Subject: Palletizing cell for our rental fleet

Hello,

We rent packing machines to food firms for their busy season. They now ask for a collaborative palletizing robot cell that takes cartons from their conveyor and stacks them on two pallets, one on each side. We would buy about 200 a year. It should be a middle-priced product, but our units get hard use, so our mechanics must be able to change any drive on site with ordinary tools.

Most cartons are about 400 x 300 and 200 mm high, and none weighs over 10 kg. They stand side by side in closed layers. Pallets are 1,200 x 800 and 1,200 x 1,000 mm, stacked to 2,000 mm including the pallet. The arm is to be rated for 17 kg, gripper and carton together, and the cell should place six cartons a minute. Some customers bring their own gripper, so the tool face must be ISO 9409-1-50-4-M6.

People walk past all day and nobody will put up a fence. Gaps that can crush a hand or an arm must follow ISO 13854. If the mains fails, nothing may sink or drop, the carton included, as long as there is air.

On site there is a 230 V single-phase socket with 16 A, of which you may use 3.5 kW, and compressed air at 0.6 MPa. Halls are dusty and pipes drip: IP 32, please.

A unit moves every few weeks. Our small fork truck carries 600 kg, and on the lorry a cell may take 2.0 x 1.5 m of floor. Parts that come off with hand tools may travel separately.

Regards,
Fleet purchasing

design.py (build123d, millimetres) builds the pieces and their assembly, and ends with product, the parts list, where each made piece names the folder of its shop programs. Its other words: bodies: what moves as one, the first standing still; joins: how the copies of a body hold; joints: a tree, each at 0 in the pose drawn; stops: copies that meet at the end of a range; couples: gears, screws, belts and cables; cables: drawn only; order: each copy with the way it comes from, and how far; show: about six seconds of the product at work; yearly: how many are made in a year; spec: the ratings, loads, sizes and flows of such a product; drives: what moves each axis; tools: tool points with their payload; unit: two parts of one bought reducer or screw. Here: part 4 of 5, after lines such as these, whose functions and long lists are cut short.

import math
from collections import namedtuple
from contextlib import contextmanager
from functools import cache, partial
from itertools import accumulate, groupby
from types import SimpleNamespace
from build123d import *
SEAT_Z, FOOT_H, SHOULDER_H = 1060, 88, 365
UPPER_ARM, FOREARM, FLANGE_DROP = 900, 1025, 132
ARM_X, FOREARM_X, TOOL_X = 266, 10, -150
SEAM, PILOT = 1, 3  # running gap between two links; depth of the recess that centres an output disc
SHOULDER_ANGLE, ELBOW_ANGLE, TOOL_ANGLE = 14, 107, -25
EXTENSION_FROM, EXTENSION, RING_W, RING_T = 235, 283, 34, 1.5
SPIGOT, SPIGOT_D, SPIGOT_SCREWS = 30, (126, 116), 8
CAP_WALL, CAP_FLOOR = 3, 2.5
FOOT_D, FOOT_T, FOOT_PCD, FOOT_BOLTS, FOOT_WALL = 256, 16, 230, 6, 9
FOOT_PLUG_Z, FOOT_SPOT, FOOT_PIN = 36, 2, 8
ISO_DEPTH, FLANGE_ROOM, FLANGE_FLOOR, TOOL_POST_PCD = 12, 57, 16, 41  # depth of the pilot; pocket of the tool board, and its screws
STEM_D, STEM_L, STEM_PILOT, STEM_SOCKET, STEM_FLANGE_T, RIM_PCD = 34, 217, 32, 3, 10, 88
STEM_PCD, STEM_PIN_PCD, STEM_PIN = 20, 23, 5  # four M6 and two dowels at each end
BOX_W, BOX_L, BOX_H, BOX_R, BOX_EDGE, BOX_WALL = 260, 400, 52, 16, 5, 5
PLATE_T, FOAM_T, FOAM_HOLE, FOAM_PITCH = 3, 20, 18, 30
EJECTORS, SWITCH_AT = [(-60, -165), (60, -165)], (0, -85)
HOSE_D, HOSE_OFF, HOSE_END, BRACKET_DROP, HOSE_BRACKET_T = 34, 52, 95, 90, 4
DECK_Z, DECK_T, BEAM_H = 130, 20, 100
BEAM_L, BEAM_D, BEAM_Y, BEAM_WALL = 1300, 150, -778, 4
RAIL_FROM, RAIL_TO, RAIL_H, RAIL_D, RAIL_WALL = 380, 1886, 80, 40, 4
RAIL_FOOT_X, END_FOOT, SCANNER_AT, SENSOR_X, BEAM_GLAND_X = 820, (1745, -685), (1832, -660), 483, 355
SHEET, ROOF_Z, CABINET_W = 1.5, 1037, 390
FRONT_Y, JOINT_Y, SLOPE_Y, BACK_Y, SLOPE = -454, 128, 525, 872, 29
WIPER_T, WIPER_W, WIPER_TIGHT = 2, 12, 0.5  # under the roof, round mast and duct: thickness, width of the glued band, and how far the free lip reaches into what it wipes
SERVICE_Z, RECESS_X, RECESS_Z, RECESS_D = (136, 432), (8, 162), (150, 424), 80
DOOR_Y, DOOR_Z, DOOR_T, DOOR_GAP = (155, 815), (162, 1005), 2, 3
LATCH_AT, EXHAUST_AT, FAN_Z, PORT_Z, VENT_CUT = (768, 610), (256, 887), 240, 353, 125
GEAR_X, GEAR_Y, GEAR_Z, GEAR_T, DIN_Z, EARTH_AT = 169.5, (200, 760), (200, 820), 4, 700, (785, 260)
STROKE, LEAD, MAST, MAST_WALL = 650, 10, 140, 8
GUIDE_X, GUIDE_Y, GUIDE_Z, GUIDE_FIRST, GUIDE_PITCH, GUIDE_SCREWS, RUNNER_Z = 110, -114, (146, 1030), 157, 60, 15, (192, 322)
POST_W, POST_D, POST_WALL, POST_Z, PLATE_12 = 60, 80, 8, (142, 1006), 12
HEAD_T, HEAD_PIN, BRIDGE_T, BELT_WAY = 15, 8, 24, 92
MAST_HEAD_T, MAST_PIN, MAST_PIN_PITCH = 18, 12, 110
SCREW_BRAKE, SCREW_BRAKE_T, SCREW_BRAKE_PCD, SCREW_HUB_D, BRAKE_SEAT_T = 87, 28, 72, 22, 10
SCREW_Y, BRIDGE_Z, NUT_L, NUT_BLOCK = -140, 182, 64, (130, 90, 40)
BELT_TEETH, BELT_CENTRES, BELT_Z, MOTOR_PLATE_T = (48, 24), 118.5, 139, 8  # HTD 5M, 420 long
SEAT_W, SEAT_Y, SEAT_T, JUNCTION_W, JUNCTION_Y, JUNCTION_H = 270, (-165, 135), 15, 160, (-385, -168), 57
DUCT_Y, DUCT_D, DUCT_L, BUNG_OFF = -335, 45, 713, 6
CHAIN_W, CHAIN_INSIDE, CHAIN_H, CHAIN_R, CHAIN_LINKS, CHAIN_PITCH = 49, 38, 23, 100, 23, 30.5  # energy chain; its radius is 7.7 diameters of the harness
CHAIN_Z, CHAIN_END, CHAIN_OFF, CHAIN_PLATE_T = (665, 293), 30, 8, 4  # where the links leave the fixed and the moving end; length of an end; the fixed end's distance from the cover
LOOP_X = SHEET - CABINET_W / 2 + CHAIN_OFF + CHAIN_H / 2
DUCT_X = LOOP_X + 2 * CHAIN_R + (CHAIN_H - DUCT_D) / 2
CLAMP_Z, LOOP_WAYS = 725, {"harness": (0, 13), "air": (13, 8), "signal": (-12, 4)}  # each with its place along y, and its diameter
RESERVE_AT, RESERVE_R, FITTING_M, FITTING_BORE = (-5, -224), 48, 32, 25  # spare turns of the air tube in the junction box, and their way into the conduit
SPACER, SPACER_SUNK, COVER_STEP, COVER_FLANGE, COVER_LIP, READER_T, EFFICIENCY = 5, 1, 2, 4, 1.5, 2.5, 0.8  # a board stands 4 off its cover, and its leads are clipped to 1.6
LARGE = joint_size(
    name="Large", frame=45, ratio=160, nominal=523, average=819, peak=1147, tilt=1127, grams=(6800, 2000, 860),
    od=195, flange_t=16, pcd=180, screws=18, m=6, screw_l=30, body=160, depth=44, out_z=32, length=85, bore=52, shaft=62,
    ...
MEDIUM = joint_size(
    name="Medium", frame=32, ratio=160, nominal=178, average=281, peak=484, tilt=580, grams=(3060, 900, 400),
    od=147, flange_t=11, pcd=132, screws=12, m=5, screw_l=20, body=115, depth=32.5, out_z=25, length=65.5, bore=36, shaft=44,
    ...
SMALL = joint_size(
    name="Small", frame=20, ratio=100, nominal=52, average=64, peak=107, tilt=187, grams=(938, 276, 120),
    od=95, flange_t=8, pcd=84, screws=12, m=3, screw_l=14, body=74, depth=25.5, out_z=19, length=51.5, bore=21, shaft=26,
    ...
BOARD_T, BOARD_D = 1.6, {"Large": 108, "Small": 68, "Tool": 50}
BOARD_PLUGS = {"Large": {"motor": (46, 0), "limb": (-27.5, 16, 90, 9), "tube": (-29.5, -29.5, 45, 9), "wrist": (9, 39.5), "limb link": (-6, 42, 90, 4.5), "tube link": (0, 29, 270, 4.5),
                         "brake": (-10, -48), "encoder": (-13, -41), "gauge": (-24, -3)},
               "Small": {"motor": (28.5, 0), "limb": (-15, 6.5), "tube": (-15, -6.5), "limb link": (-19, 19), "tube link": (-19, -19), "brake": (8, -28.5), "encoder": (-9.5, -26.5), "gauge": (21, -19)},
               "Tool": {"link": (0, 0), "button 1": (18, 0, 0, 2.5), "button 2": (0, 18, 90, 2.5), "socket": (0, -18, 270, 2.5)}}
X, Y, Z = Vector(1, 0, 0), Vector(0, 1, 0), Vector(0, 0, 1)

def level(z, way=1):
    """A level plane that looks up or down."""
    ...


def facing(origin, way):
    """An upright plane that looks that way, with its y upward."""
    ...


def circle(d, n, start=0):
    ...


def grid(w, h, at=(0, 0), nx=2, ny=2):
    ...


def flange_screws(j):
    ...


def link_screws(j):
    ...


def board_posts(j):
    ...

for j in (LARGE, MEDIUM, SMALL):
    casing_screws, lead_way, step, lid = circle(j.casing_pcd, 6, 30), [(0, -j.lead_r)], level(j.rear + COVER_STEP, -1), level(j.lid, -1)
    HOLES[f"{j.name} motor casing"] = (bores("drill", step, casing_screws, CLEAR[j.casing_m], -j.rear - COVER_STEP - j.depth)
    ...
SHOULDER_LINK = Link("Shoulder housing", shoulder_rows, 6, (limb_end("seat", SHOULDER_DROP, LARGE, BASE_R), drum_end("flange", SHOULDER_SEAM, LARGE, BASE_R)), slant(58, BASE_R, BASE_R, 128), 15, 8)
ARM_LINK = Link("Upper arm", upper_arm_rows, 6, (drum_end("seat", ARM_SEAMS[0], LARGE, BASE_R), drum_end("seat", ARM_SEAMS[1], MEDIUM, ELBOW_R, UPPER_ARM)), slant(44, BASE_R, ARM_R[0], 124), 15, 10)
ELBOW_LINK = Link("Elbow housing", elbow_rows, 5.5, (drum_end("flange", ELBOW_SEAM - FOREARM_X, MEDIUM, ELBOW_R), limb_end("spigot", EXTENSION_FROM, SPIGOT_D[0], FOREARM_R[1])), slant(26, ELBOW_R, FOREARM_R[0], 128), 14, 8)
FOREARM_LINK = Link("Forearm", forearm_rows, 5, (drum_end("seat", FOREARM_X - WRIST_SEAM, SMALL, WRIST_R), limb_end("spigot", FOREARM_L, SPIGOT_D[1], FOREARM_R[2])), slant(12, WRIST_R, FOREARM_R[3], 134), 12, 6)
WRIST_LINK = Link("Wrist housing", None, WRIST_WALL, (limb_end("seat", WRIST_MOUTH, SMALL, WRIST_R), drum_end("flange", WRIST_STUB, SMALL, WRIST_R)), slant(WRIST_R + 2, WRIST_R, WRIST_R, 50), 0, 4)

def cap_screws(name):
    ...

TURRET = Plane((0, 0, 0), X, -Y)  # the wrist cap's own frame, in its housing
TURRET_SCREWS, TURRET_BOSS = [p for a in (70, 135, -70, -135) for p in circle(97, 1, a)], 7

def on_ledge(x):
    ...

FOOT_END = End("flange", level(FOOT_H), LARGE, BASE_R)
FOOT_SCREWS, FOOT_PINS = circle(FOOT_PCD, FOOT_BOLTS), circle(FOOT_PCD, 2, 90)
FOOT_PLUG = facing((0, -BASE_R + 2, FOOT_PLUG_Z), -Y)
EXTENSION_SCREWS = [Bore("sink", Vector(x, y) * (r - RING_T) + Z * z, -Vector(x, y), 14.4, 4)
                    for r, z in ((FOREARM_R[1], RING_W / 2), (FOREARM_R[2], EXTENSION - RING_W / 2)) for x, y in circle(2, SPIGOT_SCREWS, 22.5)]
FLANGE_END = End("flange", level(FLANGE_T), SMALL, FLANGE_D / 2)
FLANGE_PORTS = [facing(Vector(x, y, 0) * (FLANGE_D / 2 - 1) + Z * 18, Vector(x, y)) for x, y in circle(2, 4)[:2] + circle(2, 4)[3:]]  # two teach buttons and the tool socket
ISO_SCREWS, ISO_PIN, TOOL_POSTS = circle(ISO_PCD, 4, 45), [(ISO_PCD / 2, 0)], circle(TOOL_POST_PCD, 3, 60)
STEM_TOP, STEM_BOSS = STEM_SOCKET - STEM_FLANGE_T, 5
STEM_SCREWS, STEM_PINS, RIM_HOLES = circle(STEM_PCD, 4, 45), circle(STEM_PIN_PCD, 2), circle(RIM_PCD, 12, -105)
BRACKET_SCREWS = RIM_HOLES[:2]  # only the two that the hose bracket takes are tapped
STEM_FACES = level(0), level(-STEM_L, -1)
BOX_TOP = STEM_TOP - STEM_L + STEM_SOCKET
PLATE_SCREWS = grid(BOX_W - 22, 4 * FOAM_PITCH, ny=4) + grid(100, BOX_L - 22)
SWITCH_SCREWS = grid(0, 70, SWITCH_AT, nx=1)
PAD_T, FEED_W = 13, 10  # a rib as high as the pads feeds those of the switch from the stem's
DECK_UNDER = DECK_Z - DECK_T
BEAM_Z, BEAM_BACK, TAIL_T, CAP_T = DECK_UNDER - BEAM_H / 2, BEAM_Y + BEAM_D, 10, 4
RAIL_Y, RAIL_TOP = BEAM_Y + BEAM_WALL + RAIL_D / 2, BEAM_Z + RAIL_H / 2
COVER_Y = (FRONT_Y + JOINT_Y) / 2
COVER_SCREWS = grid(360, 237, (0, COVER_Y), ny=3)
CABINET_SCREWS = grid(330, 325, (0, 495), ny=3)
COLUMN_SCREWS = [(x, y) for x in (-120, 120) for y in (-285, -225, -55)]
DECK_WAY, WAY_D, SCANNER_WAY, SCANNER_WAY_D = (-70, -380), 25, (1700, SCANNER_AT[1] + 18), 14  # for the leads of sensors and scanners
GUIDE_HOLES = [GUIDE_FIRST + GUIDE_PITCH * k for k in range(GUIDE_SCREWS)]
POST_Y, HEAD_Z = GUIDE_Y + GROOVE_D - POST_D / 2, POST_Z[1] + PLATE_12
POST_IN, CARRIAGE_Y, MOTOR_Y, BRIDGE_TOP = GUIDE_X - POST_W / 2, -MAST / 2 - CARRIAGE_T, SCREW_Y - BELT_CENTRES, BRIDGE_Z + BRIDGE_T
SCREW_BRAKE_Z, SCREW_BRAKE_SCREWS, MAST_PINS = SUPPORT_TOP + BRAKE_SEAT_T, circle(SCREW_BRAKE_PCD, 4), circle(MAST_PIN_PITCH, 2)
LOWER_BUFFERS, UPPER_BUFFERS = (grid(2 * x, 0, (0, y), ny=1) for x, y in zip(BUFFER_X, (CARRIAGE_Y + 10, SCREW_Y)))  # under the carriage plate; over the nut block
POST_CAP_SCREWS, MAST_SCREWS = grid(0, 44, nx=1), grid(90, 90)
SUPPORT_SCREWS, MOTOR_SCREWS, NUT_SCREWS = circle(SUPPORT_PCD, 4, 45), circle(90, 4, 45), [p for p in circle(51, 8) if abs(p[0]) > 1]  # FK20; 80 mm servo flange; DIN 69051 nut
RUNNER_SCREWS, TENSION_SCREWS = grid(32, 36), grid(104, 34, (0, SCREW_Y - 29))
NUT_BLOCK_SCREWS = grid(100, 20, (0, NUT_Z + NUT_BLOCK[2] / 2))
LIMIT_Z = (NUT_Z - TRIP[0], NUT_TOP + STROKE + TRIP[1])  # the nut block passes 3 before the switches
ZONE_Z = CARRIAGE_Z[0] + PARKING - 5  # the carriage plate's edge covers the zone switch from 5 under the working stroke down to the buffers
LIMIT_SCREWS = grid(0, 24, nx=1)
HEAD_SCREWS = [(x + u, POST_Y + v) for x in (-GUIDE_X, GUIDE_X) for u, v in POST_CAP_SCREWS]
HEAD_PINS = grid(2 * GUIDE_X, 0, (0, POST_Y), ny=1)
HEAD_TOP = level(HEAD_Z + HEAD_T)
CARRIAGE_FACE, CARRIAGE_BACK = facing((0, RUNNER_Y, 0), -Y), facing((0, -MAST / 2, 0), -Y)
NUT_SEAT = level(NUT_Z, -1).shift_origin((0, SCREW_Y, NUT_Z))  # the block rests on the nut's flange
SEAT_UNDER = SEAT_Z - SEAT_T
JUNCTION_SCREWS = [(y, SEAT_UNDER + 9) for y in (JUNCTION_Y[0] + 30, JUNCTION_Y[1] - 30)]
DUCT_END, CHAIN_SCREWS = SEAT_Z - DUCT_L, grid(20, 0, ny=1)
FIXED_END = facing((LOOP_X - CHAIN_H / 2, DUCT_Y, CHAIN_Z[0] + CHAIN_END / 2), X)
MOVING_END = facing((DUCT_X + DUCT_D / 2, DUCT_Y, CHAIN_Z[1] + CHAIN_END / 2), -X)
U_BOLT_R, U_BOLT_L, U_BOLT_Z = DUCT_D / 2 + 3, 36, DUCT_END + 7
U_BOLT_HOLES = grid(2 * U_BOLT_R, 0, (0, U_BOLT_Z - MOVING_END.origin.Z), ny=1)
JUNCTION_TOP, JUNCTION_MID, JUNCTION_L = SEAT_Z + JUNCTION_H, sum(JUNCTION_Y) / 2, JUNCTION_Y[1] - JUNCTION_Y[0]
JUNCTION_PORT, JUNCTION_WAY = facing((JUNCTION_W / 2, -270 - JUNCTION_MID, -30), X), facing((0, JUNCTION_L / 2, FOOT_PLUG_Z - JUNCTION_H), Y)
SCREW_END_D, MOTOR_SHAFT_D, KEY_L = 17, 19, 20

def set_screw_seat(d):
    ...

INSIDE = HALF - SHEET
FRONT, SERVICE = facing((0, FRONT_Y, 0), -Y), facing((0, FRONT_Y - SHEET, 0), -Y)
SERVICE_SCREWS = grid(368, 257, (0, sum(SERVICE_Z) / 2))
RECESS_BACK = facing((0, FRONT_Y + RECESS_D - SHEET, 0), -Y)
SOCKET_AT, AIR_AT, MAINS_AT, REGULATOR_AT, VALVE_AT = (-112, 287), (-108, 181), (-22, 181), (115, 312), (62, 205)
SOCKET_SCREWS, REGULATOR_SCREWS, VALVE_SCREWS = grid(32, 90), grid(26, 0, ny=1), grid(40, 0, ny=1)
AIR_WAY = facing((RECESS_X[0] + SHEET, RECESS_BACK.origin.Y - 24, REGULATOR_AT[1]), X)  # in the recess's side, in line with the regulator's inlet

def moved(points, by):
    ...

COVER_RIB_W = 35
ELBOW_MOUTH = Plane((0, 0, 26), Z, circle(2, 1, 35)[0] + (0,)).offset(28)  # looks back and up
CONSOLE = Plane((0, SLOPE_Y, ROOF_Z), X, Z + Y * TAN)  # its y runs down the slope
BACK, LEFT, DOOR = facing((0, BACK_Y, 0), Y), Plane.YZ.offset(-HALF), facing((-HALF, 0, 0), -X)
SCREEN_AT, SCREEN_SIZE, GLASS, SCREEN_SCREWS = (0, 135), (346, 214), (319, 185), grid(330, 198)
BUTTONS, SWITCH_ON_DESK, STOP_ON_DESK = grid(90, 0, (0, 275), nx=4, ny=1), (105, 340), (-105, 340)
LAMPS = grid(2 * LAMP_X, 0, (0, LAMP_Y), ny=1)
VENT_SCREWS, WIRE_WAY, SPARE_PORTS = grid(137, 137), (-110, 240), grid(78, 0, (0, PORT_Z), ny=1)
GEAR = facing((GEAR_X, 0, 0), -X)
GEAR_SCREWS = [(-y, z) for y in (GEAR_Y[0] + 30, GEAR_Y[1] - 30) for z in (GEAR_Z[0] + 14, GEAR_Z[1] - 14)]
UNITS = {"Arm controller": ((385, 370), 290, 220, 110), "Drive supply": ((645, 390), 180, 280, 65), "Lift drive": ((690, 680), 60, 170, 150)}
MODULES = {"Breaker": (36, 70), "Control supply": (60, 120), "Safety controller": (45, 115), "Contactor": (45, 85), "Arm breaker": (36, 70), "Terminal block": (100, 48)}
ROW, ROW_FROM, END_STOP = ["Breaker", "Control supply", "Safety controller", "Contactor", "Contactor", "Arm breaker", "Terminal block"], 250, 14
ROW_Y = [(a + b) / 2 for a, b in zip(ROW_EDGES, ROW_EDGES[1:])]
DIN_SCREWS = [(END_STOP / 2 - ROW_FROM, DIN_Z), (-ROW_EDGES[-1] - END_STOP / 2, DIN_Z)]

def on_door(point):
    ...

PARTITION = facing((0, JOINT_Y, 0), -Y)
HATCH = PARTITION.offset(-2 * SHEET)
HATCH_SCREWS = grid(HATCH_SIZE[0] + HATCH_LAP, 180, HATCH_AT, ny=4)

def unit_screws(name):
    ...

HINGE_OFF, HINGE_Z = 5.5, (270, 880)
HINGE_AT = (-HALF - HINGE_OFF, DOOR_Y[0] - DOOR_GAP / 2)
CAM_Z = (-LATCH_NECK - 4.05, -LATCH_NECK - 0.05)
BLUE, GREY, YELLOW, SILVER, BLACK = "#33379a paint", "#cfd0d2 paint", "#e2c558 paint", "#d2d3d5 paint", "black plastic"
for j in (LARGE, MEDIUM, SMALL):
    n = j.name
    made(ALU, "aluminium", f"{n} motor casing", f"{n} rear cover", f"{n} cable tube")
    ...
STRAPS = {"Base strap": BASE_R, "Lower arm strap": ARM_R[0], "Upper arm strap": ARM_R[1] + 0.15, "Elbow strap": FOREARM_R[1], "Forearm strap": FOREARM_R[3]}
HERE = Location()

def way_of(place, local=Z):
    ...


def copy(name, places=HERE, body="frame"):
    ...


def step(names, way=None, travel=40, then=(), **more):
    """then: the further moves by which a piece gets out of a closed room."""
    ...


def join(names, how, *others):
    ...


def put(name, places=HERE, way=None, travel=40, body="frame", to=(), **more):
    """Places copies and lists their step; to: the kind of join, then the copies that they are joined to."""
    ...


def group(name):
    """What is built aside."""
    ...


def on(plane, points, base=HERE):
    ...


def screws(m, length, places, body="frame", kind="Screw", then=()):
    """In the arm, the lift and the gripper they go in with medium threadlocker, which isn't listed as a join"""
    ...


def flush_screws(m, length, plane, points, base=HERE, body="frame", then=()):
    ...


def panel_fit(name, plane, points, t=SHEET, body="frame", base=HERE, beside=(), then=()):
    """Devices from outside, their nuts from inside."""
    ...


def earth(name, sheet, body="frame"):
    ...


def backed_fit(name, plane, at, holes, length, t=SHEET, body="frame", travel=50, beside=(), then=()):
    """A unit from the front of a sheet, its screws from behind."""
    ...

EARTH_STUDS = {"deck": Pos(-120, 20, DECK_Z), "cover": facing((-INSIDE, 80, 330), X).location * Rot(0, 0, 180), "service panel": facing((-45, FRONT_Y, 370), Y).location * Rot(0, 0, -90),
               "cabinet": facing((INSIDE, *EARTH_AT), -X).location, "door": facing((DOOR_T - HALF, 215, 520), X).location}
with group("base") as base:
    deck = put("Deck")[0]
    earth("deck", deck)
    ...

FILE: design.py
# Lift
ON_SCREW, ON_MOTOR, MOTOR_FLANGE = Pos(0, SCREW_Y), Pos(0, MOTOR_Y) * Rot(0, 0, 180), Pos(0, MOTOR_Y, BRIDGE_Z) * Rot(0, 0, -90)


def fit_pulley(name, place, d, body):
    put(f"{name} key", place, way_of(place, X), 10, body)
    put(f"{name} pulley", place * Pos(0, 0, BELT_Z), -Z, 50, body)
    put("Set screw", place * Pos(0, 0, BELT_Z) * set_screw_seat(d).offset(-1).location, way_of(place, Y), 10, body)


with group("mast") as mast:
    mast_tube = put("Mast", Rot(0, -90, 0), body="carriage")[0]
    put("Mast head", Pos(0, 0, SEAT_UNDER - MAST_HEAD_T), Z, body="carriage", to=("weld", mast_tube))
    put("Carriage plate", HERE, -Y, body="carriage", to=("weld", mast_tube))
with group("spindle") as spindle:
    step(copy("Ball screw", ON_SCREW, "lift screw") + copy("Ball nut", NUT_SEAT.location, "carriage"))
    put("Nut block", HERE, Z, 760, "carriage")
    screws(6, 22, on(NUT_SEAT.offset(12), NUT_SCREWS), "carriage")
    put("Brake key", ON_SCREW, X, 10, "lift screw")
with group("column") as column:
    column_foot = put("Column foot")[0]
    post_places = [Plane((x, POST_Y, 0), Z, Y).location for x in (-GUIDE_X, GUIDE_X)]
    posts = put("Post", post_places, Z, to=("weld", column_foot))
    for post, x in zip(posts, (-GUIDE_X, GUIDE_X)):
        put("Post cap", Pos(x, POST_Y, POST_Z[1]), Z, to=("weld", post))
    put("Bridge", HERE, -Y, 110, to=("weld", *posts))
    put("Buffer", on(level(POST_Z[0]), LOWER_BUFFERS), Z, 12)
    for x in (-GUIDE_X, GUIDE_X):
        put("Guide rail", Pos(x, GUIDE_Y), Y)
        screws(5, 16, on(facing((x, GUIDE_Y + 9, 0), Y), [(0, z) for z in GUIDE_HOLES]))
        put("Runner", [Pos(x, GUIDE_Y, z) for z in RUNNER_Z], Z, GUIDE_Z[1] - GUIDE_Z[0] + 5, "carriage")
    limit_places = on(facing((-POST_IN, POST_Y, 0), X), [(0, z) for z in LIMIT_Z])
    put("Limit switch", limit_places, X, 20)
    screws(4, 12, [p for place in limit_places for p in on(level(7), LIMIT_SCREWS, place)], then=[X * 8, Y * 150])
    zone_place = facing((GUIDE_X + POST_W / 2, POST_Y, ZONE_Z), X).location * Rot(0, 0, -90)
    put("Zone switch", zone_place, X, 20)
    screws(4, 12, on(level(7), LIMIT_SCREWS, zone_place))
    step(copy("Support housing", ON_SCREW) + copy("Support sleeve", ON_SCREW, "lift screw"), Z, 42)
    put("Brake seat", ON_SCREW, Z, 20)
    flush_screws(6, 50, level(SCREW_BRAKE_Z), SUPPORT_SCREWS, ON_SCREW)
    step(copy("Screw brake", ON_SCREW * Rot(0, 0, 90)) + copy("Screw brake disc", ON_SCREW, "lift screw"), Z, 20)
    screws(4, 30, on(level(SCREW_BRAKE_Z + SCREW_BRAKE_T - 7), SCREW_BRAKE_SCREWS, ON_SCREW))
    with group("lift motor") as lift_motor:
        put("Motor plate")
        step(copy("Lift motor", MOTOR_FLANGE) + copy("Lift motor shaft", ON_MOTOR, "lift motor"), Z, 60)
        screws(6, 16, on(level(8), MOTOR_SCREWS, MOTOR_FLANGE))
        fit_pulley("Motor", ON_MOTOR, MOTOR_SHAFT_D, "lift motor")
    step(lift_motor, path=[[0, 0, -0.5], [0, -200, 0]])
    put("Large washer M8", on(level(BRIDGE_TOP), TENSION_SCREWS), Z, 10)
    screws(8, 35, on(level(BRIDGE_TOP + 2), TENSION_SCREWS))
    step(spindle, path=[[0, 0, 130], [0, 150, 0]])
    join(["Ball screw-1"], "press", "Support sleeve-1")  # a close fit, drawn up to its shoulder by the support's lock nut
    for k, place in enumerate(on(level(HEAD_Z - HEAD_PIN), HEAD_PINS), 1):
        put(f"Dowel {HEAD_PIN}", place, Z, 12, to=("press", f"Post cap-{k}"))
    put("Column head", HERE, Z, 20)
    screws(8, 20, on(HEAD_TOP.offset(-8), HEAD_SCREWS))
    top_bearing = ON_SCREW * Pos(0, 0, HEAD_Z)
    step(copy("Top bearing inner ring", top_bearing, "lift screw") + copy("Top bearing outer ring", top_bearing), Z, 15)
    join(["Top bearing inner ring-1"], "press", "Ball screw-1")  # the outer ring floats in the head, so that the screw can grow when warm
    put("Buffer", [Pos(x, y, HEAD_Z) * Rot(180, 0, 0) for x, y in UPPER_BUFFERS], -Z, 12)
    fit_pulley("Screw", ON_SCREW, SCREW_END_D, "lift screw")
    put("Belt", ON_SCREW * Pos(0, 0, BELT_Z + 2.5), in_place="wound")  # endless: it is slipped over the pulleys with the motor plate pushed in
    step(mast, Y)
    screws(5, 20, on(facing((0, -MAST / 2, 0), Y), [(x + u, z + v) for x in (-GUIDE_X, GUIDE_X) for z in RUNNER_Z for u, v in RUNNER_SCREWS]), "carriage")
    screws(8, 70, on(CARRIAGE_FACE.offset(NUT_BLOCK[1] - 32), NUT_BLOCK_SCREWS), "carriage", then=[-Y * 120])
step(column, Z)
screws(12, 30, on(level(POST_Z[0]), COLUMN_SCREWS))

# Blue cover, service panel and seat
with group("cover") as cover:
    roof = put("Cover roof")[0]
    sides = put("Cover side", [Pos(0, COVER_Y) * Rot(0, 0, a) for a in (0, 180)], -Z, to=("weld", roof))
    for sheet, side in zip(sides, (1, -1)):
        put("Cover rib", facing((side * (INSIDE - COVER_RIB_W / 2), JOINT_Y, 0), -Y).location, -X * side, 10, to=("weld", sheet))
    put("Loop clamp", Pos(LOOP_X, DUCT_Y, CLAMP_Z), X, 20, to=("weld", sides[1]))
    put("Chain standoff", on(FIXED_END.offset(-CHAIN_OFF), CHAIN_SCREWS), X, 20, to=("weld", sides[1]))
    earth("cover", sides[1])
    front = put("Cover front", HERE, -Y, to=("weld", roof, *sides))[0]
    put("Clinch nut", on(facing((0, FRONT_Y + SHEET, 0), Y), SERVICE_SCREWS), Y, 5, to=("press", front))
    put("Chain fixed end", FIXED_END.location, X, 100, then=[Y * 500])
    flush_screws(4, 8, FIXED_END.offset(3), CHAIN_SCREWS, then=[X * 100, Y * 500])
    put("Mast wiper", HERE, -Z, 20, to=("glue", roof))
    put("Duct wiper", Pos(DUCT_X, DUCT_Y, ROOF_Z - SHEET - WIPER_T), -Z, 20, to=("glue", roof))
step(cover, Z, ROOF_Z - DECK_Z + 10)
for side in (-1, 1):
    screws(6, 12, on(level(DECK_Z + SHEET), [p for p in COVER_SCREWS if p[0] * side > 0]), kind="Button screw", then=[Z * 50, -X * side * 22, -Y * 600])
with group("service panel") as service:
    panel = put("Service panel")[0]
    put("Recess", HERE, Y, to=("weld", panel))
    earth("service panel", panel)
    put("Port grommet", AIR_WAY.location, X, 10, then=[-Y * RECESS_D])
    backed_fit("Signal socket", SERVICE, SOCKET_AT, SOCKET_SCREWS, 8)
    backed_fit("Regulator", RECESS_BACK, REGULATOR_AT, REGULATOR_SCREWS, 8, travel=90)
    backed_fit("Valve", facing((0, FRONT_Y + RECESS_D, 0), Y), on_door(VALVE_AT), VALVE_SCREWS, 8)
    panel_fit("Air coupling", SERVICE, [AIR_AT])
    panel_fit("Mains gland", SERVICE, [MAINS_AT])
with group("seat") as seat:
    seat_plate = put("Seat", body="carriage")[0]
    duct = put("Duct", Pos(DUCT_X, DUCT_Y, SEAT_Z), -Z, 25, "carriage", ("weld", seat_plate))[0]
    put("Duct plug", Pos(DUCT_X, DUCT_Y, DUCT_END), -Z, 25, "carriage", ("press", duct))
    put(f"Dowel {FOOT_PIN}", on(level(SEAT_Z - FOOT_PIN), FOOT_PINS), Z, 12, "carriage", ("press", seat_plate))
put(f"Dowel {MAST_PIN}", on(level(SEAT_UNDER - MAST_PIN), MAST_PINS), Z, 15, "carriage", ("press", "Mast head-1"))
step(seat, Z, DUCT_L + 10)
put("Washer M12", on(level(SEAT_Z), MAST_SCREWS), Z, 10, "carriage")
screws(12, 35, on(level(SEAT_Z + 2.5), MAST_SCREWS), "carriage")
with group("chain carrier") as chain_carrier:
    put("Chain plate", MOVING_END.location, body="carriage")
    put("Chain moving end", MOVING_END.location, -X, 20, "carriage")
    flush_screws(4, 8, MOVING_END.offset(3), CHAIN_SCREWS, body="carriage")
THROUGH_FRONT = [-Y * 200]
put("U-bolt", Pos(DUCT_X, DUCT_Y, U_BOLT_Z), -X, 65, "carriage", ("clamp", duct), then=THROUGH_FRONT)
step(chain_carrier, X, 20, THROUGH_FRONT)
put("Lock nut M6", [p * Rot(180, 0, 0) for p in on(MOVING_END.offset(-CHAIN_PLATE_T), U_BOLT_HOLES)], X, 15, "carriage", then=THROUGH_FRONT)
step(service, -Y, 120)
screws(4, 6, on(SERVICE, SERVICE_SCREWS), kind="Button screw")
JUNCTION = Pos(0, JUNCTION_MID, JUNCTION_TOP)
with group("junction box") as junction:
    put("Junction box", JUNCTION, body="carriage")
    put("Port grommet", JUNCTION * JUNCTION_WAY.location, Y, 10, "carriage")
    put("Conduit fitting", JUNCTION * JUNCTION_PORT.location, X, 20, "carriage")
    put("Conduit nut", JUNCTION * JUNCTION_PORT.offset(-SHEET - 5).location, -X, 15, "carriage")
step(junction, Z)
for side in (1, -1):
    screws(4, 10, on(facing((side * JUNCTION_W / 2, 0, 0), side * X), [(side * y, z) for y, z in JUNCTION_SCREWS]), "carriage", "Button screw")

# Grey cabinet
with group("gear") as gear:
    put("Mounting plate")
    for name, (at, *_) in UNITS.items():
        put(name, on(GEAR, [on_door(at)]), -X)
        screws(4, 8, on(GEAR.offset(2.5), moved(unit_screws(name), on_door(at))))
    put("DIN rail", on(GEAR, [((DIN_SCREWS[0][0] + DIN_SCREWS[1][0]) / 2, DIN_Z)]), -X)
    for name, y in zip(ROW[::-1], ROW_Y[::-1]):
        put(name, on(GEAR, [(-y, DIN_Z)]), -Y, y - 150)
    put("End stop", on(GEAR, DIN_SCREWS), -X, 130)
    screws(4, 18, on(GEAR.offset(14), DIN_SCREWS))
THROUGH_DOOR = [Vector(0, -200, -200), -X * 500]

with group("door side") as door_side:
    door_frame = put("Door frame")[0]
    door_rebate = put("Door rebate", HERE, X, to=("weld", door_frame))[0]
with group("cabinet") as cabinet:
    floor = put("Cabinet floor")[0]
    partition = put("Partition", HERE, -Y, to=("weld", floor))[0]
    put("Clinch nut", on(PARTITION, HATCH_SCREWS), -Y, 5, to=("press", partition))
    back = put("Cabinet back", HERE, Y, 70, to=("weld", floor))[0]
    wall = put("Cabinet side", HERE, X, to=("weld", floor, partition, back))[0]
    put("Weld standoff", on(GEAR.offset(-GEAR_T - 20), GEAR_SCREWS), -X, to=("weld", wall))
    earth("cabinet", wall)
    step(door_side, -X)
    join([door_frame], "weld", floor, partition, back)
    put("Cabinet top", HERE, Z, to=("weld", wall, door_frame, partition, back))
    put("Hinge pin", [Pos(*HINGE_AT, z) for z in HINGE_Z], -X, to=("weld", door_frame))
    put("Wire grommet", on(PARTITION, [WIRE_WAY]), -Y, 10)
    put("Blind grommet", on(BACK, [(0, PORT_Z)]), Y, 10)
    put("Hole plug", on(BACK, SPARE_PORTS), Y, 10, to=("press", back))
    backed_fit("Filter fan", BACK, (0, FAN_Z), VENT_SCREWS, 8, then=[-Y * 150, Z * 100, -X * 500])
    backed_fit("Screen", CONSOLE, SCREEN_AT, SCREEN_SCREWS, 6, beside=("Screen tape", "Screen glass"), then=THROUGH_DOOR)
    join(["Screen tape-1"], "glue", "Screen-1", "Screen glass-1")
    panel_fit("Push button", CONSOLE, BUTTONS, then=THROUGH_DOOR)
    panel_fit("Main switch", CONSOLE, [SWITCH_ON_DESK], beside=("Main switch knob", "Switch collar"), then=THROUGH_DOOR)
    panel_fit("Emergency stop", CONSOLE, [STOP_ON_DESK], beside=("Stop collar",), then=THROUGH_DOOR)
    panel_fit("Dome lamp", level(ROOF_Z), LAMPS)
step(cabinet, Y, 60)
screws(6, 12, on(level(DECK_Z + SHEET), CABINET_SCREWS), kind="Button screw")
put("Hatch", HERE, Y, 55, then=[-X * CABINET_W])
screws(4, 6, [p * Rot(180, 0, 0) for p in on(HATCH, HATCH_SCREWS)], kind="Button screw", then=[Y * 60, -X * CABINET_W])
step(gear, -X, CABINET_W)
screws(6, 12, on(GEAR, GEAR_SCREWS))
put("Door seal", HERE, -X, 30, to=("glue", door_rebate))
LATCH = DOOR.location * Pos(on_door(LATCH_AT))
with group("door") as door:
    leaf = put("Door", body="door")[0]
    put("Hinge socket", [Pos(*HINGE_AT, z) for z in HINGE_Z], -X, 10, "door", ("weld", leaf))
    earth("door", leaf, "door")
    backed_fit("Exhaust filter", DOOR, on_door(EXHAUST_AT), VENT_SCREWS, 8, DOOR_T, "door")
    step(copy("Latch body", LATCH, "door") + copy("Latch handle", LATCH, "latch"), -X, 40)
    put("Panel nut", LATCH * Pos(0, 0, -DOOR_T - 4), X, 40, "door")
    put("Latch cam", LATCH, X, 20, "latch")
    put("Large washer M5", LATCH * level(CAM_Z[0], -1).location, X, 10, "latch")
    screws(5, 10, [LATCH * level(CAM_Z[0] - 1, -1).location], "latch")
step(door, turn={"at": [*HINGE_AT, HINGE_Z[0]], "axis": [0, 0, 1], "angle": 90}, path=[[0, 0, 22], [-60, 0, 0]])  # hung open, swung shut with its latch turned back, then locked

# Arm: the frames of its axes, then those of its links
SHOULDER = Pos(0, 0, SEAT_Z + SHOULDER_H) * Rot(SHOULDER_ANGLE, 0, 0)
ELBOW = SHOULDER * Pos(FOREARM_X, 0, UPPER_ARM) * Rot(ELBOW_ANGLE, 0, 0)
WRIST = ELBOW * Pos(TOOL_X - FOREARM_X, 0, FOREARM) * Rot(-SHOULDER_ANGLE - ELBOW_ANGLE, 0, 0)
TOOL = WRIST * Pos(0, 0, -FLANGE_DROP) * Rot(0, 0, TOOL_ANGLE)
FOOT = Pos(0, 0, SEAT_Z)


def laid(drum, limb):
    return Plane((0, 0, 0), drum, drum.cross(limb)).location


AT = {"Shoulder housing": Pos(SHOULDER.position) * laid(X, -Z), "Upper arm": SHOULDER * Pos(ARM_X, 0, 0) * laid(-X, Z), "Elbow housing": ELBOW * laid(X, Z),
      "Forearm": ELBOW * Pos(0, 0, FOREARM) * laid(-X, -Z), "Wrist housing": WRIST * laid(X, -Z)}


def end_of(link, k):
    return AT[link.name] * link.ends[k].plane.location


def axis(name, size, seat, flange, housing, output, turn=0):
    """A joint between a seat and a flange: the frames of its fixed and its turning side, and their bodies. turn points its board's plug into the link."""
    return SimpleNamespace(name=name, size=size, fixed=seat * Pos(0, 0, -size.mouth) * Rot(0, 0, turn), turning=flange * Rot(180, 0, 0) * Pos(0, 0, -size.mouth - SEAM), housing=housing, output=output)


AXES = [axis("base", LARGE, end_of(SHOULDER_LINK, 0), FOOT * FOOT_END.plane.location, "shoulder link", "carriage", 180),
        axis("shoulder", LARGE, end_of(ARM_LINK, 0), end_of(SHOULDER_LINK, 1), "upper arm", "shoulder link"),
        axis("elbow", MEDIUM, end_of(ARM_LINK, 1), end_of(ELBOW_LINK, 0), "upper arm", "forearm", 180),
        axis("wrist pitch", SMALL, end_of(FOREARM_LINK, 0), end_of(WRIST_LINK, 1), "forearm", "wrist", 90),
        axis("tool roll", SMALL, end_of(WRIST_LINK, 0), TOOL * FLANGE_END.plane.location, "wrist", "tool", -90)]


def fit_board(name, place, posts, m, length, body):
    put(f"Spacer M{m}", on(level(-SPACER), posts, place), way_of(place), 25, body)
    put(name, place, way_of(place), 25, body)
    screws(m, length, on(level(BOARD_T), posts, place), body)


def fit_cartridge(a, link):
    """Builds one joint cartridge aside, and screws it into its link."""
    j, n, at, out, spin = a.size, a.size.name, a.fixed, way_of(a.fixed), f"{a.name} rotor"
    with group(f"{a.name} stator") as wound:
        casing = put(f"{n} motor casing", at, body=a.housing)[0]
        a.stator = copy(f"{n} stator", at, a.housing)
        step(a.stator + copy(f"{n} windings", at, a.housing), out, 70)
        join(a.stator, "glue", casing)
    with group(f"{a.name} disc") as hub:
        disc = put(f"{n} output disc", a.turning, body=a.output)[0]
        tube_copy = put(f"{n} cable tube", a.turning, -out, 15, a.output, ("press", disc))[0]
        put(f"{n} gauge ring", a.turning, out, 12, a.output, ("glue", disc))
        put(f"Dowel {j.pin}", a.turning * Pos(j.disc_pcd / 2, 0, j.face - j.pin - 1), out, 10, a.output, ("press", disc))
    with group(f"{a.name} cover") as lid:
        rear_cover = put(f"{n} rear cover", at, body=a.housing)[0]
        put(f"{n} encoder reader", at, out, 40, a.housing)
        screws(2.5, 6, on(level(j.lid_in + READER_T), circle(j.reader_pcd, 3), at), a.housing)
    with group(f"{a.name} cartridge") as cartridge:
        a.input, a.out = copy(f"{n} reducer input", at, spin), copy(f"{n} reducer output", a.turning, a.output)
        step(copy(f"{n} reducer housing", at, a.housing) + a.input + a.out)
        shaft = put(f"{n} rotor shaft", at, -out, 10, spin)[0]
        a.rotor = put(f"{n} rotor", at, -out, 95, spin, ("glue", shaft))
        screws(j.in_m, j.in_l, on(level(j.stack_end - 2, -1), circle(j.in_pcd, 6), at), spin)
        step(wound, -out, 100)
        inner, outer = copy(f"{n} bearing inner ring", at, spin), copy(f"{n} bearing outer ring", at, a.housing)
        step(inner + outer, -out, 35)
        join(inner, "press", shaft)
        join(outer, "glue", casing)
        step(copy(f"{n} brake", at, a.housing) + copy(f"{n} brake disc", at, spin), -out, 30)
        screws(j.brake_m, j.brake_l, on(level(j.rear - j.brake_l + 1.5 * j.brake_m + (j is SMALL), -1), circle(j.brake_pcd, 3), at), a.housing)
        put(f"{n} motor encoder ring", at, -out, 10, spin, ("glue", shaft))
        step(hub, out, j.out_z - j.board + 10)
        screws(j.out_m, j.out_l, on(level(j.out_z + j.disc_floor), circle(j.out_pcd, j.out_n), a.turning), a.output)
        put(f"{n} output encoder ring", a.turning, -out, 20, a.output, ("glue", tube_copy))
        step(lid, -out, 50)
        outer = copy(f"{n} tube bearing outer ring", at, a.housing)
        step(copy(f"{n} tube bearing inner ring", a.turning, a.output) + outer, -out, 12)  # the tube slides in it, so that the cover comes off
        join(outer, "glue", rear_cover)
        screws(j.casing_m, j.casing_l, on(level(j.rear + COVER_STEP - COVER_FLANGE, -1), circle(j.casing_pcd, 6, 30), at), a.housing)  # last, when both bearings have centred casing and cover
        a.board, a.plugs = at * level(j.board, -1).location, BOARD_PLUGS[j.drive]
        put(f"{j.drive} gap pad", at * level(j.lid, -1).location, -out, 10, a.housing, ("glue", rear_cover))
        fit_board(f"{j.drive} drive board", a.board, board_posts(j), j.post_m, j.post_l, a.housing)
    step(cartridge, out, j.mouth - j.board + 10)
    screws(j.m, j.screw_l, on(level(j.flange_t), flange_screws(j), at), a.housing)
    put(f"{n} seal", at, out, 12, a.housing, ("press", link))


def link_screws_in(a):
    j = a.size
    screws(j.link_m, j.link_l, on(level(j.face - PILOT + j.link_t), link_screws(j), a.turning), a.output)


def fit_link(a, name, place):
    """The link that a joint's output disc carries."""
    link = put(name, place, way_of(a.fixed), 12, a.output)[0]
    link_screws_in(a)
    return link


TUBE_AT, ALONG = ELBOW * Pos(0, 0, EXTENSION_FROM), way_of(ELBOW)
TOOL_BOARD = TOOL * Pos(0, 0, FLANGE_FLOOR + SPACER - SPACER_SUNK)
with group("tool flange") as tool_flange:
    put("Tool flange", TOOL, body="tool")
    for port, name in zip(FLANGE_PORTS, ("Teach button", "Teach button", "Tool socket")):
        put(name, TOOL * port.location, way_of(TOOL * port.location), 14, "tool")
    fit_board("Tool board", TOOL_BOARD, TOOL_POSTS, 2.5, 12, "tool")
with group("arm") as arm:
    upper_arm = put("Upper arm", AT["Upper arm"], body="upper arm")[0]
    fit_cartridge(AXES[1], upper_arm)
    fit_cartridge(AXES[2], upper_arm)  # the only one with no cap behind its board: for service it comes out whole, once the forearm is off
    fit_cartridge(AXES[0], fit_link(AXES[1], "Shoulder housing", AT["Shoulder housing"]))
    fit_link(AXES[0], "Foot", FOOT)
    put("Base plug", FOOT * FOOT_PLUG.offset(-1).location, -Y, 12, "carriage")
    fit_link(AXES[2], "Elbow housing", AT["Elbow housing"])
    for name, place, holes in (("Extension", TUBE_AT, EXTENSION_SCREWS[:SPIGOT_SCREWS]), ("Forearm", AT["Forearm"], EXTENSION_SCREWS[SPIGOT_SCREWS:])):
        forearm = put(name, place, ALONG, SPIGOT + 5, "forearm")[0]
        for h in holes:
            screws(6, 12, [TUBE_AT * Plane(h.at + h.way * 0.48, z_dir=-h.way).location], "forearm", "Sunk screw")
    put("Elbow ring", TUBE_AT * Rot(0, 0, 180), body="forearm", to=("clamp", "Extension-1"), in_place="opened")
    put("Forearm ring", TUBE_AT * Pos(0, 0, EXTENSION - RING_W) * Rot(0, 0, 180), body="forearm", to=("clamp", "Extension-1"), in_place="opened")
    fit_cartridge(AXES[3], forearm)
    fit_cartridge(AXES[4], fit_link(AXES[3], "Wrist housing", AT["Wrist housing"]))
    step(tool_flange, -Z, 12)
    link_screws_in(AXES[4])
    for link, name, body in ((SHOULDER_LINK, "Shoulder cap", "shoulder link"), (ARM_LINK, "Arm cap", "upper arm"), (ELBOW_LINK, "Elbow cap", "forearm"),
                             (FOREARM_LINK, "Forearm cap", "forearm")):
        place = AT[link.name] * link.cut.location
        put(name, place, way_of(place), 110, body)  # closed on a film of face sealant, which isn't drawn
        screws(3, 8, on(level(CAP_FLOOR), cap_screws(link.name), place), body)
    place = AT["Wrist housing"] * TURRET.location
    put("Wrist cap", place, Z, 110, "wrist")
    screws(3, 16, [place * Pos(x, y, on_ledge(x) + TURRET_BOSS) for x, y in TURRET_SCREWS], "wrist")
step(arm, Z, 60)
for x, y in FOOT_SCREWS:
    screws(10, 25, on(level(FOOT_T - FOOT_SPOT), [(x, y)], FOOT), "carriage", then=[X * math.copysign(300, x)])

# Gripper and conduit
BOX, BRACKET = TOOL * Pos(0, 0, BOX_TOP), TOOL * Pos(0, 0, -STEM_FLANGE_T)
PLATE_Z = -BOX_H - PLATE_T
with group("stem") as stem:
    rod = put("Stem", TOOL * Pos(0, 0, STEM_TOP), body="tool")[0]
    for face in STEM_FACES:
        put(f"Dowel {STEM_PIN}", on(face.offset(-STEM_PIN), STEM_PINS, TOOL * Pos(0, 0, STEM_TOP)), face.z_dir, 10, "tool", ("press", rod))
    put("Stem flange", TOOL, Z, 10, "tool")
    screws(6, 25, on(level(STEM_BOSS), STEM_SCREWS, TOOL), "tool")
    put("Hose bracket", BRACKET, -Z, 10, "tool")
    screws(5, 12, [p * Rot(180, 0, 0) for p in on(level(-HOSE_BRACKET_T), BRACKET_SCREWS, BRACKET)], "tool")
    put("Conduit gland", BRACKET * Pos(0, -HOSE_END, -BRACKET_DROP), Z, 10, "tool")
with group("vacuum box") as vacuum_box:
    put("Vacuum box", BOX, body="tool")
    put("Ejector", on(level(0), EJECTORS, BOX), Z, 45, "tool")
    step([one for part in ("Vacuum switch", "Switch plug") for one in copy(part, BOX * Pos(SWITCH_AT), "tool")], Z, 10)
    screws(4, 20, on(level(13), SWITCH_SCREWS, BOX), "tool")
put("Dowel 6", TOOL * Pos(*ISO_PIN[0], -5), -Z, 10, "tool", ("press", "Tool flange-1"))
step(stem, -Z, 15)
screws(6, 20, on(level(-STEM_FLANGE_T, -1), ISO_SCREWS, TOOL), "tool")
step(vacuum_box, -Z, 10)
screws(6, 22, on(level(1 - PAD_T, -1), STEM_SCREWS, BOX), "tool")
put("Gasket", BOX * Pos(0, 0, -BOX_H), -Z, 10, "tool")
with group("suction pad") as suction_pad:
    suction_plate = put("Suction plate", BOX * Pos(0, 0, PLATE_Z), body="tool")[0]
    put("Foam pad", BOX * Pos(0, 0, PLATE_Z - FOAM_T), -Z, 10, "tool", ("glue", suction_plate))
step(suction_pad, -Z, 10)
screws(4, 12, on(level(PLATE_Z + 0.12, -1), PLATE_SCREWS, BOX), "tool", "Sunk screw", then=[-Z * FOAM_T])
Y_PIECE = BOX * Pos(0, -155, 74)
put("Y-piece", Y_PIECE, Z, 20, "tool")
BACKWARD = Rot(0, 0, 82)
STRAP_AT = {"Base strap": (Pos(0, 0, SEAT_Z + FOOT_H + 12), "shoulder link", "Shoulder housing-1"),
            "Lower arm strap": (SHOULDER * Pos(ARM_X, 0, 196) * BACKWARD, "upper arm", upper_arm), "Upper arm strap": (SHOULDER * Pos(ARM_X, 0, 782) * BACKWARD, "upper arm", upper_arm),
            "Elbow strap": (TUBE_AT * Pos(0, 0, RING_W / 2) * BACKWARD, "forearm", "Elbow ring-1"), "Forearm strap": (ELBOW * Pos(0, 0, 870) * BACKWARD, "forearm", forearm)}
for name, (place, body, link) in STRAP_AT.items():
    put(name, place, body=body, to=("clamp", link), in_place="opened")
    put("Conduit holder", place * Pos(STRAPS[name] + 1, 0, 0), way_of(place, X), 20, body)


CABLES = []
CONDUIT, AIR, POWER, SIGNAL, EARTH = "#cfd0d2 plastic", "#3d7be8 plastic", "black rubber", "grey plastic", "green plastic"
BEND, SUPPLY_CORES = 3.2, ((-1, "black plastic"), (1, "red plastic"))


def leg(body, place, *points):
    return [(body, (place * Pos(*p)).position) for p in points]


def fixed(*points):
    return leg("frame", HERE, *points)


def cable(d, finish, *legs):
    """Runs through the points of its legs; at each it heads between its two neighbours."""
    points = [p for part in legs for p in part]
    through = []
    for k, (body, p) in enumerate(points):
        before, after = p - points[max(k - 1, 0)][1], points[min(k + 1, len(points) - 1)][1] - p
        way = sum((v / v.length ** 2 for v in (before, after) if v.length), Vector()).normalized()
        through.append([body, [round(v, 1) for v in p], [round(v, 3) for v in way]])
    CABLES.append({"d": d, "finish": finish, "through": through})


def wire(d, finish, *legs):
    """Runs straight between the points of its legs, and round each corner with a radius of BEND diameters."""
    points = [p for part in legs for p in part]
    ways = [(b - a).normalized() for (_, a), (_, b) in zip(points, points[1:])]
    through = [(*points[0], ways[0])]
    for (body, p), a, b in zip(points[1:], ways, ways[1:]):
        half, r = math.radians(a.get_angle(b)) / 2, BEND * d
        if half < 0.02:
            through.append((body, p, (a + b).normalized()))
        else:
            crown = (body, p + (b - a).normalized() * r * (1 / math.cos(half) - 1), (a + b).normalized())
            through += [(body, p - a * r * math.tan(half), a), *[crown] * (half > 0.4), (body, p + b * r * math.tan(half), b)]
    through.append((*points[-1], ways[-1]))
    CABLES.append({"d": d, "finish": finish, "through": [[body, [round(v, 2) for v in p], [round(v, 3) for v in way]] for body, p, way in through]})


def held(name, *zs):
    place, body, _ = STRAP_AT[name]
    return leg(body, place, *((STRAPS[name] + HOSE_OFF, 0, z) for z in zs))


# The conduit is a spiral hose that slides in its holders and stretches. The air tube and the vacuum switch's lead lie straight and loose in it, and draw what the joints ask
# from their spare turns in the junction box: 340 for half a turn of the base, and 430 before the tube is down to a radius of 24. In the conduit only their ends are drawn
FITTING = JUNCTION * JUNCTION_PORT.location
cable(HOSE_D, CONDUIT, leg("carriage", FITTING * ELBOW_MOUTH.location, (0, 0, 0), (0, 0, 18)), leg("carriage", HERE, (136, -168, 1132), (152, -62, 1086)), held("Base strap", -20, 20),
      leg("shoulder link", HERE, (164, 30, 1236), (200, 140, 1296)), leg("upper arm", HERE, (240, 205, 1450)), held("Lower arm strap", -15, 15), held("Upper arm strap", -15, 15),
      leg("upper arm", HERE, (215, -100, 2400)), leg("forearm", HERE, (70, -215, 2500), (25, -390, 2400)), held("Elbow strap", -15, 15), held("Forearm strap", -15, 15),
      leg("forearm", HERE, (25, -1130, 1885), (25, -1196, 1810)), leg("wrist", HERE, (-15, -1206, 1705), (-115, -1200, 1642)), leg("tool", BRACKET, (0, -HOSE_END, 22 - BRACKET_DROP), (0, -HOSE_END, -4 - BRACKET_DROP)))
HOSE_MOUTH = (0, -HOSE_END, -BRACKET_DROP)
cable(8, AIR, leg("tool", BRACKET * Pos(HOSE_MOUTH), (0, -4, 0), (0, -7, -10), (0, -32, -18)), leg("tool", Y_PIECE, (0, 4, 26), (0, 0, 17), (0, 0, 0)))
for x, y in EJECTORS:
    cable(6, AIR, leg("tool", Y_PIECE, (math.copysign(5.5, x), 0, -2), (math.copysign(5.5, x), 0, -14)), leg("tool", BOX, (x / 2 + math.copysign(3, x), y + 5, 39), (x, y, 18), (x, y, 10)))
cable(4, POWER, leg("tool", BRACKET * Pos(HOSE_MOUTH), (0, 2, 0), (0, 1, -16), (0, -30, -32)), leg("tool", Y_PIECE, (0, 13, 6), (0, 11, -14)), leg("tool", BOX * Pos(SWITCH_AT), (0, -76, 28), (0, -70, 11), (0, -57, 9)))


def energy_chain(y):
    """Down from the fixed end, round the bend and up to the moving end. The bend rises by half the stroke, and stays under the fixed end."""
    bend_z = (sum(CHAIN_Z) + math.pi * CHAIN_R - CHAIN_LINKS * CHAIN_PITCH) / 2
    return (fixed((LOOP_X, y, CHAIN_Z[0]), (LOOP_X, y, CHAIN_Z[0] - CHAIN_PITCH))
            + leg("carriage", Pos(LOOP_X + CHAIN_R, y, bend_z), (-CHAIN_R, 0, 10), *((u, 0, v) for u, v in circle(2 * CHAIN_R, 16, 180)[:9]), (CHAIN_R, 0, CHAIN_Z[1] - bend_z)))


def up_the_lift(name):
    """From the clamp on the cover, through the energy chain and the bung, and up the duct into the junction box."""
    y = DUCT_Y + LOOP_WAYS[name][0]
    return (fixed(*((LOOP_X, y, CLAMP_Z + z) for z in (45, 18, -18))) + energy_chain(y) + leg("carriage", HERE, (LOOP_X + 2 * CHAIN_R, y, MOVING_END.origin.Z))
            + leg("carriage", Pos(DUCT_X + BUNG_OFF, y), *((0, 0, z) for z in (DUCT_END - 4, DUCT_END + 4, DUCT_END + 50, SEAT_Z - 20, SEAT_Z - 10))))


def reserve(inset):
    """Nearly three loose turns on the seat, which close up as the conduit draws on them and spring open again; then out through the fitting."""
    r, angles = RESERVE_R - inset, range(-30, 991, 30)
    turns = [(*circle(2 * r, 1, a)[0], 5 + 23 * k / (len(angles) - 1)) for k, a in enumerate(angles)]
    return leg("carriage", Pos(*RESERVE_AT, SEAT_Z), *turns) + leg("carriage", FITTING, *((inset, 1, z) for z in (-60, -12, 20)))


for side in (-1, 1):
    cable((CHAIN_W - CHAIN_INSIDE) / 2, BLACK, energy_chain(DUCT_Y + side * (CHAIN_W + CHAIN_INSIDE) / 4))

# Air: coupling, regulator, valve, conduit
REGULATOR, VALVE = RECESS_BACK.location * Pos(REGULATOR_AT), Pos(VALVE_AT[0], FRONT_Y + RECESS_D + 26, VALVE_AT[1])
wire(8, AIR, leg("frame", SERVICE.location * Pos(AIR_AT), (0, 0, -30), (0, 0, -62)), leg("frame", AIR_WAY.location, (0, 0, -50)), leg("frame", REGULATOR, (-30, 0, 24)))
cable(8, AIR, leg("frame", REGULATOR, (0, 0, 10), (0, 0, -12), (-18, -30, -56)), leg("frame", VALVE, (0, 38, 30), (0, 8, 11), (0, -8, 11)))
cable(8, AIR, leg("frame", VALVE, (0, -8, -11), (0, 10, -11)), fixed((110, -300, 260), (100, -290, CLAMP_Z + 20), (-20, -280, CLAMP_Z + 110), (LOOP_X + 25, -316, CLAMP_Z + 95)), up_the_lift("air"),
      leg("carriage", Pos(DUCT_X + BUNG_OFF, DUCT_Y, SEAT_Z), (0, 14, 2), (0, 23, 17), (1, 42, 22), (5, 67, 12)), reserve(0))


def plug(name, dy=0):
    """The last two points of a lead to a unit on the mounting plate."""
    (y, z), _, h, depth = UNITS[name]
    return fixed(*((GEAR_X - depth - out, y + dy, z + 20 - h / 2) for out in (45, 12)))


def terminal(k, row, dy=0):
    """The last three points of a lead to the upper (1) or lower (-1) terminals of the k-th module on the rail."""
    return fixed(*((GEAR_X - MODULES[ROW[k]][1] - out, ROW_Y[k] + dy, DIN_Z + row * (34 + rise)) for out, rise in ((55, 35), (4, 2), (-16, 0))))


def from_cabinet(k):
    """The k-th way through the partition's grommet and along the column."""
    u, v = (grid(15, 15, nx=4, ny=3) + [(-7.5, 27), (7.5, 27), (0, -27), (12, -26), (-12, -26)])[k]
    x, z = WIRE_WAY[0] + u, WIRE_WAY[1] + v
    return fixed((x, JOINT_Y + 60, z), (x, JOINT_Y + 8, z), (x, JOINT_Y - 12, z), *((-166 + u * 0.7, y, z) for y in (0, -25, -195, -220)))


def to_the_front(k):
    """The same way, and on under the energy chain's bend."""
    way = from_cabinet(k)
    x, _, z = way[-1][1]
    return way + fixed((x, -262, z - 38), *((x, DUCT_Y + y, z - 75) for y in (30, 0, -28)))


def under_desk(point):
    return leg("frame", CONSOLE.location * Pos(point), (0, 0, -34), (0, 0, -80))


BREAKER, CONTROL_SUPPLY, SAFETY, FIRST_CONTACTOR, SECOND_CONTACTOR, ARM_BREAKER, TERMINALS = range(len(ROW))
cable(11, POWER, leg("frame", SERVICE.location * Pos(MAINS_AT), (0, 0, 34), (0, 0, -45)), fixed((-32, -378, 174), (-65, -348, 160), (-112, -318, 163), (-155, -275, 200)), from_cabinet(3)[::-1], terminal(TERMINALS, -1, 40))
for name, start, way in (("cabinet", (-1, 25), fixed((20, 640, 560), (60, EARTH_AT[0], 420))), ("door", (1, 8), fixed((-60, 400, 720), (-120, 290, 560), (-140, 230, 660))),
                         ("cover", (-1, 8), fixed((-70, 330, 400)) + from_cabinet(12)[:3] + fixed((-155, 88, 246))), ("deck", (-1, -8), fixed((-80, 400, 250)) + from_cabinet(14)[:3]),
                         ("service panel", (1, -8), fixed((-90, 330, 420)) + to_the_front(13) + fixed((-160, -395, 240), (-150, -425, 345)))):
    cable(4, EARTH, terminal(TERMINALS, *start)[::-1], way, leg("door" if name == "door" else "frame", EARTH_STUDS[name], (0, 60, 10), (0, 36, 5), (0, 18, 4)))
cable(8, POWER, terminal(TERMINALS, 1, 40)[::-1], under_desk(moved([SWITCH_ON_DESK], (4, 0))[0])[::-1])
cable(8, POWER, under_desk(moved([SWITCH_ON_DESK], (-4, 0))[0]), fixed((-20, 520, 820)), terminal(BREAKER, 1))
for d, finish, start, end in ((8, POWER, terminal(BREAKER, -1, 9), terminal(FIRST_CONTACTOR, -1)), (6, POWER, terminal(BREAKER, -1, -9), terminal(CONTROL_SUPPLY, -1)),
                              (8, POWER, terminal(FIRST_CONTACTOR, 1), terminal(SECOND_CONTACTOR, 1)), (8, POWER, terminal(SECOND_CONTACTOR, -1), plug("Drive supply", 60)),
                              (7, POWER, terminal(SECOND_CONTACTOR, -1, 15), plug("Lift drive", -14)), (5, SIGNAL, terminal(CONTROL_SUPPLY, 1, 8), terminal(SAFETY, 1, -15)),
                              (5, SIGNAL, terminal(CONTROL_SUPPLY, -1, 22), plug("Arm controller", -130)), (4, SIGNAL, terminal(SAFETY, 1, 15), terminal(FIRST_CONTACTOR, 1, 15)),
                              (4, SIGNAL, terminal(SAFETY, 1), terminal(SECOND_CONTACTOR, 1, 15)), (5, SIGNAL, plug("Arm controller", 130), plug("Lift drive", 0)),
                              (5, SIGNAL, plug("Arm controller", 115), plug("Drive supply", -70)), (11, POWER, plug("Drive supply", -30), terminal(ARM_BREAKER, -1)),
                              (11, POWER, terminal(ARM_BREAKER, 1), terminal(TERMINALS, 1, 25)), (5, SIGNAL, plug("Arm controller", -105), terminal(TERMINALS, -1, -25)),
                              (5, SIGNAL, terminal(SAFETY, 1, 8), terminal(TERMINALS, 1, -40)), (5, SIGNAL, terminal(SAFETY, 1, -8), plug("Lift drive", -7)),
                              (5, SIGNAL, terminal(SAFETY, -1, 20), plug("Arm controller", -118)), (5, SIGNAL, terminal(CONTROL_SUPPLY, -1, -22), plug("Lift drive", 7))):
    (_, a), (_, b) = start[0], end[0]
    cable(d, finish, start[::-1], fixed((min(a.X, b.X, 30) - 35, (a.Y + b.Y) / 2, (a.Z + b.Z) / 2)), end)
cable(5, SIGNAL, under_desk(STOP_ON_DESK), fixed((-70, 560, 610)), terminal(SAFETY, -1, 15))
cable(4, SIGNAL, under_desk(BUTTONS[0]), fixed((-80, 545, 600)), terminal(SAFETY, -1, 8))  # reset
cable(4, SIGNAL, under_desk(BUTTONS[3]), fixed((-20, 620, 790), (-40, 520, 640)), terminal(SAFETY, -1, 4))  # start
cable(4, SIGNAL, under_desk(moved([BUTTONS[2]], (-5, 0))[0]), fixed((-30, 530, 830)), terminal(CONTROL_SUPPLY, 1, -8))  # brake release: its supply,
cable(4, SIGNAL, under_desk(moved([BUTTONS[2]], (5, 0))[0]), terminal(TERMINALS, 1, -25))  # its line to the arm,
cable(4, SIGNAL, under_desk(BUTTONS[2]), fixed((-30, 540, 810)), terminal(SAFETY, 1, 20))  # and its second contact
cable(5, SIGNAL, terminal(SAFETY, -1, -8)[::-1], fixed((-70, 310, 300)), from_cabinet(15)[:-1], fixed((-145, -222, 225), (-90, -222, 240)),
      leg("frame", Pos(0, SCREW_Y - SCREW_BRAKE / 2 - 5, SCREW_BRAKE_Z + 16), (-40, -6, 0), (-6, 0, 0)))  # screw brake and its speed sensor
cable(5, SIGNAL, terminal(SAFETY, -1, -20)[::-1], fixed((-70, 290, 290)), from_cabinet(16)[:3], fixed((-70, 96, 200), (110, 96, 200), (156, 30, 250)), leg("frame", zone_place, (0, 120, 14), (0, 87, 14)))
for k, start in enumerate([under_desk(BUTTONS[1]), leg("frame", CONSOLE.location * Pos(SCREEN_AT), (-100, 0, -36), (-100, 0, -80)), *(fixed((x, y, ROOF_Z - 34), (x, y, ROOF_Z - 70)) for x, y in LAMPS)]):
    cable(4, SIGNAL, start, fixed((-75, 520 - 8 * k, 800), (-75, 500 - 8 * k, 400)), plug("Arm controller", 100 - 12 * k))
cable(4, SIGNAL, fixed((-55, BACK_Y - 45, FAN_Z + 55), (-55, BACK_Y - 90, FAN_Z + 55)), plug("Arm controller", 10))
cable(10, "orange plastic", plug("Lift drive", 14)[::-1], fixed((-90, 420, 300)), from_cabinet(5), leg("frame", MOTOR_FLANGE, (0, -135, 70), (0, -85, 85), (0, -52, 85)))

for k, z in zip((2, 8), LIMIT_Z):
    cable(3, SIGNAL, plug("Arm controller", -4 * k)[::-1], from_cabinet(k), fixed(*((-160, -250, up) for up in (280, 300, z - 80, z - 50) if z > 500), (-110, -240, z), (6 - POST_IN, POST_Y - 50, z), (6 - POST_IN, POST_Y - 9, z)))
cable(4, SIGNAL, plug("Arm controller", -45)[::-1], to_the_front(11), fixed((-150, -382, 215), (-145, -382, 380), (-110, -385, 440), (-30, -390, 455), (40, -380, 450)), leg("frame", VALVE, (0, -12, 205), (0, -13, 170), (0, -13, 90), (0, -13, 62)))
cable(8, SIGNAL, plug("Arm controller", -58)[::-1], to_the_front(1), fixed((-172, -400, 190), (-128, -392, 255)), leg("frame", SERVICE.location * Pos(SOCKET_AT), (0, 0, -36), (0, 0, -16)))
cable(4, POWER, plug("Arm controller", -70)[::-1], from_cabinet(10), fixed((-150, -262, 320), (-150, -262, CLAMP_Z + 50), (-160, -310, CLAMP_Z + 120)), up_the_lift("signal"),
      leg("carriage", Pos(DUCT_X + BUNG_OFF, DUCT_Y, SEAT_Z), (-7, -9, 8), (-15, 18, 12), (-4, 67, 5)), reserve(6))
for side, ways in ((-1, (0, 6)), (1, (9, 7))):
    to_beam = [leg("frame", Pos(DECK_WAY) * Pos(4 * side, v), (-65, -2, DECK_Z + 28), (-22, 0, DECK_Z + 40), *((0, 0, z) for z in (DECK_Z + 20, DECK_Z + 3, DECK_UNDER - 3, DECK_UNDER - 15)))
               + fixed(*((4 * side, BEAM_BACK + y, BEAM_Z + v) for y in (120, 30, 6, -10))) for v in (4, -4)]
    in_rail, (way_x, way_y) = RAIL_Y + 10, SCANNER_WAY
    cable(6, POWER, terminal(SAFETY, -1, 7.5 * side - 7.5)[::-1], fixed((-60, 300, 320)), to_the_front(ways[0]), to_beam[0],
          fixed((side * 200, in_rail + 10, BEAM_Z), *((side * x, in_rail, BEAM_Z) for x in (RAIL_FROM - 20, RAIL_FROM + 20, 1520, 1560))),
          leg("frame", Pos(side * way_x, RAIL_Y, BEAM_Z), (-30 * side, -9, 0), (0, 13, 0), (0, 24, 0), (0, 75, 0)),
          leg("frame", Pos(side * way_x, way_y, RAIL_TOP), (0, 0, -5), (0, 0, 6), (22 * side, 0, 24), (50 * side, 0, 21), (side * (SCANNER_AT[0] - 66 - way_x), 0, 21)))
    cable(4, SIGNAL, plug("Arm controller", -90 + 6 * side)[::-1], to_the_front(ways[1]), to_beam[1], fixed((side * 100, BEAM_BACK - 60, BEAM_Z - 10), (side * (SENSOR_X - 40), BEAM_BACK - 60, BEAM_Z - 10), (side * SENSOR_X, BEAM_BACK - BEAM_WALL - 28, BEAM_Z - 10)))


def over(a, *points):
    """Points over a joint's drive board."""
    return leg(a.housing, a.board, *points)


def from_above(a, name, top, height=4, dx=0, dy=0):
    """Down into a socket that stands on the board."""
    x, y = a.plugs[name]
    return over(a, (x + dx, y + dy, top), (x + dx, y + dy, BOARD_T + height))


def from_before(a, name, height, out, aside=0):
    """Into a socket that lies on the board, from so far before its mouth."""
    x, y, way, half = a.plugs[name]
    return leg(a.housing, a.board * Pos(x, y, BOARD_T + height) * Rot(0, 0, way), (half + out, aside, 0), (half, aside, 0))


def hollow(a, at, top, beyond):
    """From so far beyond a joint's output through its cable tube, in which the wire twists, to that height over its board."""
    end = a.size.board - a.size.face
    return leg(a.output, a.board, (*at, end - beyond), (*at, end + 4)) + over(a, (*at, -15), (*at, top))


def within(link, body, k, *points):
    """Along a link, k places beside its middle plane."""
    return leg(body, AT[link.name], *((x, y, 5 * k) for x, y in points))
